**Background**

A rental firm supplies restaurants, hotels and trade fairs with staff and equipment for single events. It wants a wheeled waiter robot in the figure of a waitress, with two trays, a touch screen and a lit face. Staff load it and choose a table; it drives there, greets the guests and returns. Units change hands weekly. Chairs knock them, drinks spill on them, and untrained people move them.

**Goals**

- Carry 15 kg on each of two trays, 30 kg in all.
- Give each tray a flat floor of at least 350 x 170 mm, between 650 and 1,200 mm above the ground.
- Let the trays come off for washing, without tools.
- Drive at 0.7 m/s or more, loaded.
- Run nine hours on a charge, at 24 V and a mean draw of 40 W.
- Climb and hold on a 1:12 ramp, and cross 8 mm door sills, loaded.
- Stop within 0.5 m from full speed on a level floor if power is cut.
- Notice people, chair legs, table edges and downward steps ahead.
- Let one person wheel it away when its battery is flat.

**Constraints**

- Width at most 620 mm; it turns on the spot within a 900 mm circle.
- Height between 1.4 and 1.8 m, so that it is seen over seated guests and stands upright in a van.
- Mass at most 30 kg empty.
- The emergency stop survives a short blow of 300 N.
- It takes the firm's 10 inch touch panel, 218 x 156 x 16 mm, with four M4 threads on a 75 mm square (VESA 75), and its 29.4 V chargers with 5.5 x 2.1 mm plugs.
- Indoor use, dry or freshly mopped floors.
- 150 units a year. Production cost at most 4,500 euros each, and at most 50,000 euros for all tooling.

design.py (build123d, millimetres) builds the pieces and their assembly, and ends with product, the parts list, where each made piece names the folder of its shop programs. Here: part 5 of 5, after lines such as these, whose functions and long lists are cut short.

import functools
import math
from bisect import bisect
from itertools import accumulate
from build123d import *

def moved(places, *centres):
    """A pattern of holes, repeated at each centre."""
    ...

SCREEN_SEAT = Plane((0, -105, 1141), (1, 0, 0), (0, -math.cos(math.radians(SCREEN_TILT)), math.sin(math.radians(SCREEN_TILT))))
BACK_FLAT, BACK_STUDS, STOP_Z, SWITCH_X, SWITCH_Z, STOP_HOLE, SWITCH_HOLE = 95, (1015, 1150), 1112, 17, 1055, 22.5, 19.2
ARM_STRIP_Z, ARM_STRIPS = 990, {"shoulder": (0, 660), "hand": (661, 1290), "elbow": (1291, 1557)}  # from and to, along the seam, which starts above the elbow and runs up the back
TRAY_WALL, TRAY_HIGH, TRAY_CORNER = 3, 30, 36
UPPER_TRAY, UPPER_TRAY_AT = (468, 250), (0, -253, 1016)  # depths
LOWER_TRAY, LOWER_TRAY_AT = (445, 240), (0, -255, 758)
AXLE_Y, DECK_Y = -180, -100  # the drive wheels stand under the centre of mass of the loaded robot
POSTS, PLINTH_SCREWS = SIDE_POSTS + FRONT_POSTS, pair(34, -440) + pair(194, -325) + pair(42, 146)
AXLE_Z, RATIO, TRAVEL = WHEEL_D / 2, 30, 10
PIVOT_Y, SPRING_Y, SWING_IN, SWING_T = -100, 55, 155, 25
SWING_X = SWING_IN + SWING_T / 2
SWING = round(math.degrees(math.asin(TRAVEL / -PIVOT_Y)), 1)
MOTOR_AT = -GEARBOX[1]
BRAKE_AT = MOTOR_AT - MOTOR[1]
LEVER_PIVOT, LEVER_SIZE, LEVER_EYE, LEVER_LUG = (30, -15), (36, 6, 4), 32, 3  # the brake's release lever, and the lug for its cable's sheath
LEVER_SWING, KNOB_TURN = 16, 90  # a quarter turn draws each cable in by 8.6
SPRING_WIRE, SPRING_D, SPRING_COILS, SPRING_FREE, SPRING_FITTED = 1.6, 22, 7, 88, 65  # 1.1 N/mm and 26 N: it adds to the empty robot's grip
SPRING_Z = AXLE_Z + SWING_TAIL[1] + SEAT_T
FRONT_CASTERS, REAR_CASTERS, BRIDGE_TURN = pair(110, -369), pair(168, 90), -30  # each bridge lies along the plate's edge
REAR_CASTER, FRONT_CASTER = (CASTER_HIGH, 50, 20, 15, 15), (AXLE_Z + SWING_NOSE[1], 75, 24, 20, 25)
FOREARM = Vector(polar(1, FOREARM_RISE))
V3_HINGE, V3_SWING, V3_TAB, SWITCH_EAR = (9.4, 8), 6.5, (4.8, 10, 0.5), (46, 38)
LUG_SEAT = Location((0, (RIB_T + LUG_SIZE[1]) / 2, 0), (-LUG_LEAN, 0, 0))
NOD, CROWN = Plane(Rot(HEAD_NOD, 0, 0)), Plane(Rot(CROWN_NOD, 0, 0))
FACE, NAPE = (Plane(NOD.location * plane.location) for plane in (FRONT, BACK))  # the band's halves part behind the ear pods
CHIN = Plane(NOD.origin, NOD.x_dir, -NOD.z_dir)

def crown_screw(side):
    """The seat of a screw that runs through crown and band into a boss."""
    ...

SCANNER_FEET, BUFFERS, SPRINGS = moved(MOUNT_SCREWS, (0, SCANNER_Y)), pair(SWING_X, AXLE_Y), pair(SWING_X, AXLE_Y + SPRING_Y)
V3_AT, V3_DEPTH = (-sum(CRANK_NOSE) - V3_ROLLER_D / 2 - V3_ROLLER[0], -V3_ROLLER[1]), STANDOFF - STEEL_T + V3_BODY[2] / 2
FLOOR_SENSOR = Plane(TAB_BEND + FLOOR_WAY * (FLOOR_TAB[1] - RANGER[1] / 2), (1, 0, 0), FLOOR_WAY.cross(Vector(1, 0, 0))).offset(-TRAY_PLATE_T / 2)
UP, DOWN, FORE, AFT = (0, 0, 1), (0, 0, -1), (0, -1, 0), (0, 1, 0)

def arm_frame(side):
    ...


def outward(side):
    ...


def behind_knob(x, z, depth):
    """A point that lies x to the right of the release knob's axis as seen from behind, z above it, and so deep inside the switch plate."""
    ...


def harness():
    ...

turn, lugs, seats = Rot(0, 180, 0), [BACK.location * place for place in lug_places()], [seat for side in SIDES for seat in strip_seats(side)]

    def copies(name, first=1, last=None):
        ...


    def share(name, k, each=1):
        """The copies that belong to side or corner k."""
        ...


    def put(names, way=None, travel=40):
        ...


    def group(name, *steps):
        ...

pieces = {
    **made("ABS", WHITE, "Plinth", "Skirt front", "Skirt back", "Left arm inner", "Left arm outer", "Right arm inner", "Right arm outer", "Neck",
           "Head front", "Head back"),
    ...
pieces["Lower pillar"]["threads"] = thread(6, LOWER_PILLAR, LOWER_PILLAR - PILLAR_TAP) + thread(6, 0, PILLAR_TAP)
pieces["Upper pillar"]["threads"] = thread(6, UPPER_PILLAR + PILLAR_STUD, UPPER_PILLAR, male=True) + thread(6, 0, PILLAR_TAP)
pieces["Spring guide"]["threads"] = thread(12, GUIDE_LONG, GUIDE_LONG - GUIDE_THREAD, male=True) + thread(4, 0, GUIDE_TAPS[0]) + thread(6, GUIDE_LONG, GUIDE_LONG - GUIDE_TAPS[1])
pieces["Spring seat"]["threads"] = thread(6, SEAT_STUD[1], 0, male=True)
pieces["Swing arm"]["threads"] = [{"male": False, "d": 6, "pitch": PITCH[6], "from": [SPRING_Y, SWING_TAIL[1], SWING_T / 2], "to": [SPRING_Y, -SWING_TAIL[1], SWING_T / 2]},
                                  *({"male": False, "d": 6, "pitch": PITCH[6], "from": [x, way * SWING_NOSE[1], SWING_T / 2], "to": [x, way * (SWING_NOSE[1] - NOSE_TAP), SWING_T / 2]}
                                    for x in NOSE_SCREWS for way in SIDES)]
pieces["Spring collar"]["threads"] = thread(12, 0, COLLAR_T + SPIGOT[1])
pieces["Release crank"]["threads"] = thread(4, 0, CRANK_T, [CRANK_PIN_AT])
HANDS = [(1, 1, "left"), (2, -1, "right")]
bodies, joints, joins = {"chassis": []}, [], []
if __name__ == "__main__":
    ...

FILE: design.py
    for k, side, name in HANDS:
        def of(*counted):
            return [copy for piece, each in counted for copy in share(piece, k, each)]
        bodies[f"{name} swing arm"] = of(("Swing arm", 1), ("Pivot bush", 2), ("Bearing outer ring", 2), ("Outer spacer", 2), ("Gearbox housing", 1), ("Gearbox screw", 4), ("Motor stator", 1),
                                         ("Motor screw", 4), ("Brake body", 1), ("Brake screw", 3), ("Encoder body", 1), ("Encoder screw", 2), ("Spring seat", 1),
                                         ("Caster arm", 1), ("Arm screw", 2), ("Front caster plate", 1)) + [f"Caster nut-{k + 2}"]
        bodies[f"{name} brake lever"] = of(("Brake lever", 1))
        bodies[f"{name} wheel"] = of(("Axle", 1), ("Bearing inner ring", 2), ("Inner spacer", 1), ("Wheel key", 1), ("Wheel hub", 1), ("Tyre", 1), ("End washer", 1), ("End screw", 1),
                                     ("Gearbox output", 1), ("Gearbox key", 1))
        bodies[f"{name} rotor"] = of(("Motor rotor", 1), ("Gearbox input", 1), ("Brake disc", 1), ("Encoder disc", 1))
        joints += [{"name": f"{name} suspension", "type": "hinge", "on": "chassis", "moves": f"{name} swing arm", "at": [side * SWING_X, AXLE_Y + PIVOT_Y, AXLE_Z], "axis": [1, 0, 0], "range": [-SWING, SWING]},
                   {"name": f"{name} wheel", "type": "hinge", "on": f"{name} swing arm", "moves": f"{name} wheel", "at": [side * SWING_X, AXLE_Y, AXLE_Z], "axis": [1, 0, 0]},
                   {"name": f"{name} rotor", "type": "hinge", "on": f"{name} swing arm", "moves": f"{name} rotor", "at": [side * (SWING_IN + MOTOR_AT - 30), AXLE_Y, AXLE_Z], "axis": [1, 0, 0]},
                   {"name": f"{name} brake lever", "type": "hinge", "on": f"{name} swing arm", "moves": f"{name} brake lever",
                    "at": [side * (SWING_IN + BRAKE_AT + LEVER_PIVOT[1]), AXLE_Y + LEVER_PIVOT[0], AXLE_Z], "axis": [0, 0, -side], "range": [0, LEVER_SWING]}]
        joins += [[bush, f"Swing arm-{k}", "press"] for bush in share("Pivot bush", k, 2)] + [[inner, f"Axle-{k}", "press"] for inner in share("Bearing inner ring", k, 2)]
        # pinion, brake hub and encoder hub sit on the shaft's flat, each with a set screw of its own
        joins += [[f"{hub}-{k}", f"Motor rotor-{k}", "press"] for hub in ("Gearbox input", "Brake disc", "Encoder disc")]
        joins += [[f"Tyre-{k}", f"Wheel hub-{k}", "glue"], [f"Shoulder pin-{k}", f"Shoulder plate-{k}", "press"], [f"Contact stud-{k}", f"Dock contact-{k}", "press"],
                  [f"Shoulder bush-{k}", f"Shoulder flange-{k}", "snap"], [f"Cheek bush-{k}", "Tray frame-1", "snap"], [f"Cover insert-{k}", "Chest cover-1", "press"]]
        strip_copy = f"{name.title()} seam strip-1"
        joins += [[insert, strip_copy, "press"] for insert in share("Seam insert", k, 2)] + [[clinch, "Tray frame-1", "press"] for clinch in share("Cheek nut", k, 2)]
        inner, outer = (f"{name.title()} arm {half}-1" for half in ("inner", "outer"))
        joins += [[a, b, "weld"] for a, b in [(f"Foot tube-{k}", "Foot spine-1"), (f"Mast strut-{k}", "Foot tube-2"), (f"Mast strut-{k}", "Bar plate-1"), (f"Shoulder bar-{k}", "Upper mast-1"),
                                              (f"Shoulder plate-{k}", f"Shoulder bar-{k}"), (f"Back stud-{k}", "Upper mast-1"), (f"Shoulder tongue-{k}", f"Arm tube-{k}"),
                                              (f"Shoulder tongue-{k}", f"Shoulder flange-{k}"), (f"Hand pad-{k}", f"Arm tube-{k}")]]  # MIG fillets
        joins += [[a, b, "glue"] for a, b in [(inner, f"Shoulder flange-{k}"), (outer, inner), (f"Skirt rib-{k}", "Skirt front-1"), (f"Trunk clip-{k}", "Lower mast-1"),
                                              (strip_copy, "Torso front-1"), (f"Speaker-{k}", f"Ear pod-{k}"), (f"Bar seal-{k}", f"Tray bar-{k}"), (f"Lead grommet-{k}", "Apron-1"),
                                              (f"Tray peg-{k}", "Upper tray-1"), (f"Tray peg-{k + 2}", "Lower tray-1"), (f"Ultrasonic sensor-{k}", "Hatch-1"),
                                              (f"Crown boss-{k}", "Head back-1"), (f"Ear pod-{k}", "Head front-1"), (f"Ear pod-{k}", "Head back-1"), (f"Battery pad-{k}", f"Battery strap-{k}"),
                                              *((lug, f"Skirt rib-{k}") for lug in share("Skirt lug", k, 3)), (f"Head strip-{k}", "Head front-1"), (f"Head strip-{k}", "Head back-1"),
                                              *((f"{name.title()} {part} strip-1", half) for part in ARM_STRIPS for half in (inner, outer))]]
        for kind, carrier, (x, y), (high, d, _, trail, _) in (("Caster", "chassis", REAR_CASTERS[k - 1], REAR_CASTER), ("Front caster", f"{name} swing arm", FRONT_CASTERS[k - 1], FRONT_CASTER)):
            fork, swivel, wheel = (f"{kind.lower()} {part} {k}" for part in ("fork", "swivel", "wheel"))
            bodies[fork], bodies[wheel] = [f"{kind} fork-{k}"], [f"{kind} wheel-{k}"]
            joints += [{"name": swivel, "type": "hinge", "on": carrier, "moves": fork, "at": [x, y, high - 10], "axis": [0, 0, 1]},
                       {"name": wheel, "type": "hinge", "on": fork, "moves": wheel, "at": [x, y + trail, d / 2], "axis": [1, 0, 0]}]
    bodies["release knob"] = ["Release knob-1", "Release crank-1", "Crank pin-1", "Crank washer-1", "Crank screw-1"]
    joints += [{"name": "brake release", "type": "hinge", "on": "chassis", "moves": "release knob", "at": [SWITCH_X, BACK_FLAT, SWITCH_Z], "axis": list(AFT), "range": [0, KNOB_TURN],
                "holds_by": ["Release knob-1", "Release body-1"]}]
    bodies["release roller"] = ["Release roller-1"]
    joints += [{"name": "release roller", "type": "hinge", "on": "chassis", "moves": "release roller", "axis": list(AFT), "range": [0, V3_SWING],
                "at": list(behind_knob(*moved([V3_HINGE], V3_AT)[0], V3_DEPTH))}]
    joins += [[standoff, "Middle deck-1", "press"] for standoff in copies("Standoff", 1, 4)] + [[standoff, "Switch plate-1", "press"] for standoff in copies("Release standoff", 1, 2)]
    # the knurled brass inserts are melted into the plastic
    joins += [[f"Skirt insert-{k}", f"Skirt lug-{k}", "press"] for k in range(1, 7)]
    joins += [[insert, "Hatch frame-1", "press"] for insert in copies("Hatch insert", 1, 4)] + [[f"Crown insert-{k}", f"Crown boss-{k}", "press"] for k in (1, 2)]
    joins += [[f"Clinch nut-{k}", "Middle deck-1" if k <= 6 else "Top deck-1", "press"] for k in range(1, 11)]
    joins += [[a, b, "weld"] for a, b in [("Lower mast-1", "Foot spine-1"), ("Bar plate-1", "Lower mast-1"), ("Waist plate-1", "Lower mast-1"), ("Mast foot-1", "Upper mast-1"),
                                          ("Screen stub-1", "Upper mast-1"), ("Screen plate-1", "Screen stub-1"), ("Neck plate-1", "Upper mast-1"),
                                          ("Connector pad-1", "Upper mast-1")]]
    joins += [[a, b, "glue"] for a, b in [("Hem ring-1", "Skirt front-1"), ("Waist cap-1", "Skirt front-1"), ("Skirt rib-1", "Hem ring-1"), ("Skirt rib-2", "Hem ring-1"),
                                          ("Apron-1", "Skirt front-1"), ("Hatch frame-1", "Skirt back-1"), ("Chest cover-1", "Torso front-1"), ("Microphone-1", "Chest cover-1"),
                                          ("Bow tie-1", "Neck-1"), ("Light guide-1", "Visor-1"), ("Visor-1", "Head front-1"), ("Beacon receiver-1", "Hatch-1"),
                                          ("Head back-1", "Head front-1"), ("Chin-1", "Head front-1"), ("Chin-1", "Head back-1"),
                                          ("Upper cushion-1", "Tray frame-1"), ("Lower cushion-1", "Tray plate-1"),
                                          ("Bumper-1", "Plinth-1"), ("Battery mat-1", "Bottom plate-1"), ("Screen gasket-1", "Screen case-1"), ("Screen glass-1", "Screen case-1")]]
    joins += [[f"{level} tray-1", f"{level} cushion-1", "rests"] for level in ("Upper", "Lower")]
    RAIL_COPIES = ["Terminal block-1", "Fuse holder-1", "Motor relay-1", "Circuit breaker-1"]
    joins += [[unit, "Mounting rail-1", "snap"] for unit in RAIL_COPIES] + [["Neck bush-1", "Neck plate-1", "snap"]]

    def build_drive(k, side, name):
        out, inward = (side, 0, 0), (-side, 0, 0)
        return [group(f"{name} axle", put(f"Axle-{k}"), put([f"Bearing inner ring-{2 * k - 1}", f"Bearing outer ring-{2 * k - 1}"], out),
                      put([f"Inner spacer-{k}", f"Outer spacer-{2 * k}"], out), put([f"Bearing inner ring-{2 * k}", f"Bearing outer ring-{2 * k}"], out)),
                # the shaft's free end stands on an anvil as each hub goes on, so that the motor's bearings take no force: its nose for brake and encoder, its tail for the pinion
                group(f"{name} gearmotor", put([f"Motor stator-{k}", f"Motor rotor-{k}"]), put([f"Brake {part}-{k}" for part in ("body", "disc", "lever")], inward),
                      put(share("Brake screw", k, 3), inward), put([f"Encoder body-{k}", f"Encoder disc-{k}"], inward), put(share("Encoder screw", k, 2), inward),
                      put([f"Gearbox {part}-{k}" for part in ("housing", "output", "input")], out), put(share("Motor screw", k, 4), inward), put(f"Gearbox key-{k}", AFT, 30)),
                group(f"{name} wheel", put(f"Wheel hub-{k}"), put(f"Tyre-{k}", out)),
                group(f"{name} drive", put(f"Swing arm-{k}"), put(f"Pivot bush-{2 * k - 1}", inward), put(f"Pivot bush-{2 * k}", out), put(f"Spring seat-{k}", UP),
                      put(f"@{name} axle", inward, 50), put(f"Outer spacer-{2 * k - 1}", inward), put(f"@{name} gearmotor", inward), put(share("Gearbox screw", k, 4), out),
                      put(f"Wheel key-{k}", AFT, 40), put(f"@{name} wheel", out), put(f"End washer-{k}", out), put(f"End screw-{k}", out, 50),
                      put(f"Pivot angle-{2 * k - 1}", out), put(f"Pivot pin-{k}", out, 60), put(f"Pivot angle-{2 * k}", inward), put(f"Pivot washer-{k}", inward), put(f"Pivot nut-{k}", inward)),
                put(f"@{name} drive", UP, 160), put(share("Angle screw", k, 4), UP),
                group(f"{name} front caster", put(f"Caster arm-{k}"), put([f"Front caster {part}-{k}" for part in ("plate", "fork", "wheel")], DOWN), put(f"Caster nut-{k + 2}", UP)),
                put(f"@{name} front caster", UP, 120), put(share("Arm screw", k, 2), UP)]

    def build_arm(k, side, name):
        inward, fore = (-side, 0, 0), arm_frame(side).x_dir * FOREARM.X + Vector(UP) * FOREARM.Y
        return [group(f"{name} arm tube", put(f"Arm tube-{k}"), put(f"Shoulder tongue-{k}", inward), put(f"Shoulder flange-{k}", inward, 60), put(f"Hand pad-{k}", fore, 50)),
                group(f"{name} inner half", put(f"{name.title()} arm inner-1"), *[put(f"{name.title()} {part} strip-1", outward(side)) for part in ARM_STRIPS]),
                group(f"{name} arm", put(f"@{name} arm tube"), put(f"Shoulder bush-{k}", inward, 60), put(f"@{name} inner half", inward, 90),
                      put(f"{name.title()} arm outer-1", outward(side), 60)),
                put(f"@{name} arm", (side, 0, 0), 120), put(share("Shoulder screw", k, 4), AFT, 120)]

    def lay_tray(level, first):
        return [group(f"{level} tray", put(f"{level.title()} tray-1"), put(copies("Tray peg", first, first + 1), DOWN)), {"put": [f"@{level} tray"], "path": [[0, 0, 12], [0, -280, 0]]}]

    order = [
        put("Bottom plate-1"), put(copies("Droop buffer", 1, 2) + copies("Nod buffer", 1, 2), UP),
        *[step for k in (1, 2) for step in (
            group(f"caster {k}", put(f"Caster bridge-{k}"), put([f"Caster {part}-{k}" for part in ("plate", "fork", "wheel")], DOWN, 60), put(f"Caster nut-{k}", UP)),
            put(f"@caster {k}", UP, 60), put(share("Bridge screw", k, 4), UP))],
        *[group(f"strap {k}", put(f"Battery strap-{k}"), put(f"Battery pad-{k}", (0, 3 - 2 * k, 0))) for k in (1, 2)],
        put("Battery mat-1", UP), put(copies("Battery clip", 1, 2), UP), put("@strap 1", UP), put(copies("Battery screw", 1, 6), UP),
        *[step for hand in HANDS for step in build_drive(*hand)],
        group("scanner", put("Laser scanner-1"), put("Scanner mount-1", DOWN), put(copies("Scanner screw", 1, 4), DOWN)),
        put(copies("Levelling spacer", 1, 3) + copies("Drop sensor", 1, 2), UP), put("@scanner", UP, 60), put(copies("Mount screw", 1, 3) + copies("Drop screw", 1, 2), UP),
        put(copies("Lower pillar", 1, 4), UP, 140), put(copies("Pillar screw", 1, 4), DOWN), put(copies("Spring", 1, 2), UP, 80),
        *[group(f"{name} guide", put(f"Spring guide-{k}"), put(f"Spring collar-{k}", UP), put(f"Collar nut-{k}", UP), put(f"Bump buffer-{k}", DOWN)) for k, _, name in HANDS],
        group("middle deck", put("Middle deck-1"), put(copies("Clinch nut", 1, 6), DOWN), put(copies("Standoff", 1, 4), DOWN), put(copies("Grommet", 1, 3), UP),
              *[step for k, _, name in HANDS for step in (put(f"@{name} guide", DOWN), put(f"Guide screw-{k}", UP))],
              put(copies("Motor driver", 1, 2), UP), put(copies("Unit screw", 1, 4), UP), put("Base board-1", UP), put(copies("Board screw", 1, 4), UP),
              put("Mounting rail-1", UP), put(copies("Rail screw", 1, 2), UP), *[put(unit, UP, 80) for unit in RAIL_COPIES]),
        put("@middle deck", UP, 90), put(copies("Upper pillar", 1, 4), UP, 90),
        group("top deck", put("Top deck-1"), put(copies("Clinch nut", 7, 10), DOWN), put(copies("Grommet", 4, 5), UP), put(["Navigation computer-1", "Converter-1"], UP),
              put(copies("Unit screw", 5, 8), UP)), put("@top deck", UP),
        group("lower mast", put("Foot spine-1"), put("Foot tube-1", AFT), put("Foot tube-2", FORE), put("Lower mast-1", UP), put(copies("Mast strut", 1, 2), UP),
              put("Bar plate-1", UP, 160), put("Waist plate-1", UP)), put("@lower mast", UP, 60), put(copies("Foot screw", 1, 4), UP, 50), put(copies("Trunk clip", 1, 2), AFT),
        group("hem", put("Hem ring-1"), put(copies("Skirt post", 1, 4), DOWN), put(copies("Hem screw", 1, 4), UP)),
        *[group(f"lug {k}", put(f"Skirt lug-{k}"), put(f"Skirt insert-{k}", Plane(lug * LUG_SEAT).z_dir)) for k, lug in enumerate(lugs, 1)],
        group("waist cap", put("Waist cap-1"), put(copies("Waist grommet", 1, 3), UP)),
        group("skirt", put("Skirt front-1"), put("@hem", AFT, 490), put(copies("Skirt rib", 1, 2), AFT, 310), put("@waist cap", AFT, 320), *[put(f"@lug {k}", AFT) for k in range(1, 7)],
              put("Apron-1", FORE, 450), put(copies("Lead grommet", 1, 2), FORE)),
        group("plinth", put("Plinth-1"), put("Bumper-1", FORE, 100)),
        put("@skirt", UP, 850), put("@plinth", DOWN, 70), put(copies("Post screw", 1, 4) + copies("Plinth screw", 1, len(PLINTH_SCREWS)), DOWN),
        *[put(copies(f"Waist {part}", 1, 3), UP) for part in ("sleeve", "washer", "screw")],
        *[step for k, _, name in HANDS for step in (group(f"{name} bar", put(f"Tray bar-{k}"), put(f"Bar seal-{k}", AFT, 200)), put(f"@{name} bar", FORE, 220))],
        put(copies("Bar screw", 1, 4), UP, 140),
        group("upper mast", put("Upper mast-1"), put("Mast foot-1", DOWN), put("Neck plate-1", UP), put("Screen stub-1", FORE), put("Screen plate-1", SCREEN_SEAT.z_dir),
              put([*copies("Back stud", 1, 2), "Connector pad-1"], AFT), *[put(f"{part}-{k}", (side, 0, 0)) for k, side, _ in HANDS for part in ("Shoulder bar", "Shoulder plate")]),
        put("@upper mast", UP, 50), put(copies("Mast screw", 1, 4), UP, 470), put(copies("Shoulder pin", 1, 2), AFT),
        put("Waist connector-1", AFT), put(copies("Connector screw", 1, 2), AFT), put("Neck-1", UP, 150),
        *[group(f"{name} strip", put(f"{name.title()} seam strip-1"), *[put(f"Seam insert-{n}", seats[n - 1].z_dir) for n in (2 * k - 1, 2 * k)]) for k, _, name in HANDS],
        group("chest cover", put("Chest cover-1"), put(["Microphone-1", *copies("Cover insert", 1, 2)], AFT), put(copies("Cover spacer", 1, 2), AFT)),
        group("torso front", put("Torso front-1"), put("@chest cover", FORE, 160), put("@left strip", AFT), put("@right strip", AFT)),
        group("screen", put(["Screen case-1", "Screen glass-1"]), put("Screen gasket-1", -SCREEN_SEAT.z_dir)),
        put("@torso front", FORE, 180), put(copies("Chest screw", 1, 3) + copies("Screen spacer", 1, 4), SCREEN_SEAT.z_dir), put(copies("Cover screw", 1, 2), AFT),
        put("@screen", SCREEN_SEAT.z_dir), put(copies("Screen screw", 1, 4), -SCREEN_SEAT.z_dir),
        *[step for hand in HANDS for step in build_arm(*hand)],
        group("switch plate", put("Switch plate-1"), put(copies("Release standoff", 1, 2), AFT)),
        *[group(f"adjuster {k}", put(f"Cable adjuster-{k}"), put(f"Adjuster nut-{2 * k}", UP), put(f"Adjuster nut-{2 * k - 1}", UP)) for k in (1, 2)],
        group("torso back", put("Torso back-1"), put("@switch plate", FORE), put(["Stop button-1", "Main switch-1"], AFT), put(["Release body-1", "Release knob-1"], AFT, 60),
              put(["Stop contacts-1", *copies("Switch nut", 1, 2)], FORE, 50), *[put(f"{part}-1", FORE) for part in ("Release crank", "Crank washer", "Crank screw")],
              put(["Release switch-1", "Release roller-1"], FORE), put(copies("Release screw", 1, 2), FORE),
              *[put(f"@adjuster {k}", (1, 0, 0), 30) for k in (1, 2)], put("Crank pin-1", FORE)),
        put("@torso back", AFT, 120), put(copies("Back screw", 1, 2), AFT), *[put(f"Seam screw-{k}", seat.z_dir) for k, seat in enumerate(seats, 1)], put("Bow tie-1", FORE, 80),
        group("face", put("Light guide-1"), put("Face board-1", AFT), put(copies("Face screw", 1, 3), AFT), put("Visor-1", FORE, 90)),
        *[group(f"{name} boss", put(f"Crown boss-{k}"), put(f"Crown insert-{k}", crown_screw(side).z_dir)) for k, side, name in HANDS],
        *[group(f"{name} ear", put(f"Ear pod-{k}"), put(f"Speaker-{k}", (-side, 0, 0))) for k, side, name in HANDS],
        group("nape", put("Head back-1"), *[put(f"@{name} boss", -crown_screw(side).z_dir) for _, side, name in HANDS]),
        group("head", put("Head front-1"), put("@face", NAPE.z_dir, 150), put(copies("Head strip", 1, 2), NAPE.z_dir, 50), put("@nape", NAPE.z_dir, 50), put("Chin-1", CHIN.z_dir),
              *[put(f"@{name} ear", (side, 0, 0)) for _, side, name in HANDS]),
        put("@head", UP), put(copies("Neck screw", 1, 3), UP, 270), {"put": ["Neck bush-1"], "path": [[0, 0, 150], [0, -50, 0], [0, 0, 140]]},
        put("Crown-1", CROWN.z_dir), *[put(f"Crown screw-{k}", crown_screw(side).z_dir) for k, side, _ in HANDS],
        group("tray plate", put("Tray plate-1"), put(copies("Range sensor", 3, 4), DOWN), put(copies("Sensor screw", 5, 8), UP),
              put("Range sensor-5", -FLOOR_SENSOR.z_dir), put(copies("Sensor screw", 9, 10), FLOOR_SENSOR.z_dir), put("Lower cushion-1", UP)),
        put("@tray plate", UP), put(copies("Plate screw", 1, 4), UP),
        group("tray frame", put("Tray frame-1"), put(copies("Range sensor", 1, 2), DOWN, 60), put(copies("Sensor screw", 1, 4), UP), put("Upper cushion-1", UP),
              *[step for k, side, _ in HANDS for step in (put([*share("Cheek nut", k, 2), f"Cheek bush-{k}"], (-side, 0, 0)), put(f"Side box-{k}", (side, 0, 0)),
                                                          put(share("Box screw", k, 2), (side, 0, 0), 50))]),
        put(copies("Hand spacer", 1, 4), UP), put("@tray frame", UP, 80), put(copies("Hand washer", 1, 4), UP), put(copies("Hand screw", 1, 4), UP),
        *[put(part, (side, 0, 0)) for k, side, _ in HANDS for part in (f"Touch switch-{k}", share("Switch screw", k, 2))],
        {"put": ["Battery-1"], "path": [[0, 20, 0], [0, 0, 5], [0, 80, 0], [0, 0, 68], [0, 200, 0]]},
        {"put": ["@strap 2"], "path": [[0, 0, 8], [0, 40, 0], [0, 0, 70], [0, 200, 0]]}, put(copies("Battery screw", 7, 8), UP, 65),
        group("hatch frame", put("Hatch frame-1"), put(copies("Hatch insert", 1, 4), AFT)), group("skirt back", put("Skirt back-1"), put("@hatch frame", FORE, 200)),
        put("@skirt back", AFT, 310), *[put(f"Skirt screw-{k}", Plane(lug * LUG_SEAT).z_dir) for k, lug in enumerate(lugs, 1)],
        *[group(f"contact {k}", put(f"Dock contact-{k}"), put(f"Contact stud-{k}", AFT)) for k in (1, 2)],
        group("hatch", put("Hatch-1"), put("@contact 1", AFT), put("@contact 2", AFT), put(["Charging socket-1", "Beacon receiver-1", *copies("Ultrasonic sensor", 1, 2)], AFT),
              put([*copies("Contact nut", 1, 2), "Socket nut-1", "Hatch connector-1"], FORE), put(copies("Plug screw", 1, 2), FORE)),
        put("@hatch", AFT, 50), put(copies("Hatch screw", 1, 4), AFT), *lay_tray("lower", 3), *lay_tray("upper", 1)]

    product = {
        "name": "Restaurant waiter robot",
        "yearly": 150,
        "pieces": pieces,
        "bodies": bodies,
        "joins": joins,
        "joints": joints,
        "stops": [{"joint": f"{name} suspension", "at": end, "between": [f"{a}-{k}", f"{b}-{k}"]} for k, _, name in HANDS
                  for end, a, b in ((SWING, "Spring seat", "Bump buffer"), (-SWING, "Swing arm", "Droop buffer"))]
        + [{"joint": "brake release", "at": end, "between": ["Release knob-1", "Release body-1"]} for end in (0, KNOB_TURN)],
        "followers": [{"joint": "release roller", "between": ["Release roller-1", "Release crank-1"], "toward": 1}],
        "bends": [[f"Nod buffer-{k}", f"Swing arm-{k}"] for k in (1, 2)],
        "couples": [{"follows": f"{name} rotor", "drive": f"{name} wheel", "ratio": RATIO, "between": [f"Gearbox input-{k}", f"Gearbox output-{k}"], "unit": True} for k, _, name in HANDS]
        + [{"follows": f"{name} brake lever", "drive": "brake release", "ratio": LEVER_SWING / KNOB_TURN, "cable": True} for _, _, name in HANDS],
        "springs": [{"copy": f"Spring-{k}", "from": [f"{name} swing arm", [*SPRINGS[k - 1], SPRING_Z]], "to": ["chassis", [*SPRINGS[k - 1], SPRING_Z + SPRING_FITTED]]}
                    for k, _, name in HANDS],
        # 0.19 N m x 30 x 0.8 = 4.5 N m at 100 rpm, which is 0.79 m/s
        "drives": [{"joint": f"{name} wheel", "by": [f"Motor stator-{k}", f"Motor rotor-{k}"], "rated": 4.5, "peak": 10, "speed": 600, "brake": True} for k, _, name in HANDS],
        "rolls": {"along": list(FORE), "wheels": [[f"{name} wheel", f"Tyre-{k}"] for k, _, name in HANDS]
                  + [[f"{kind.lower()} wheel {k}", f"{kind} wheel-{k}"] for kind in ("Caster", "Front caster") for k in (1, 2)]},
        # With the rated 30 kg the centre of mass is 650 high and 173 behind the front casters, and the tyres carry 270 N. Empty, the four casters carry 178 N of 336.
        "tools": [{"on": tray_copy, "at": [x, y, z + TRAY_WALL], "payload_kg": 15} for tray_copy, (x, y, z) in (("Upper tray-1", UPPER_TRAY_AT), ("Lower tray-1", LOWER_TRAY_AT))],
        "carries": [{"on": ["Upper tray-1"], "newtons": 147}, {"on": ["Lower tray-1"], "newtons": 147}],
        "cables": harness(),
        "order": order,
        "show": [{"light": True, "seconds": 0.5}, {"move": {"roll": 900}, "seconds": 2.5}, {"light": True, "seconds": 1}, {"move": {"roll": 0}, "seconds": 2.5}],
        "spec": {"size": [554, None, 1600], "grams": 30000, "volts": 24, "watts": 40, "run_hours": 9, "mates": [["Screen plate-1", "VESA 75"]]},
    }
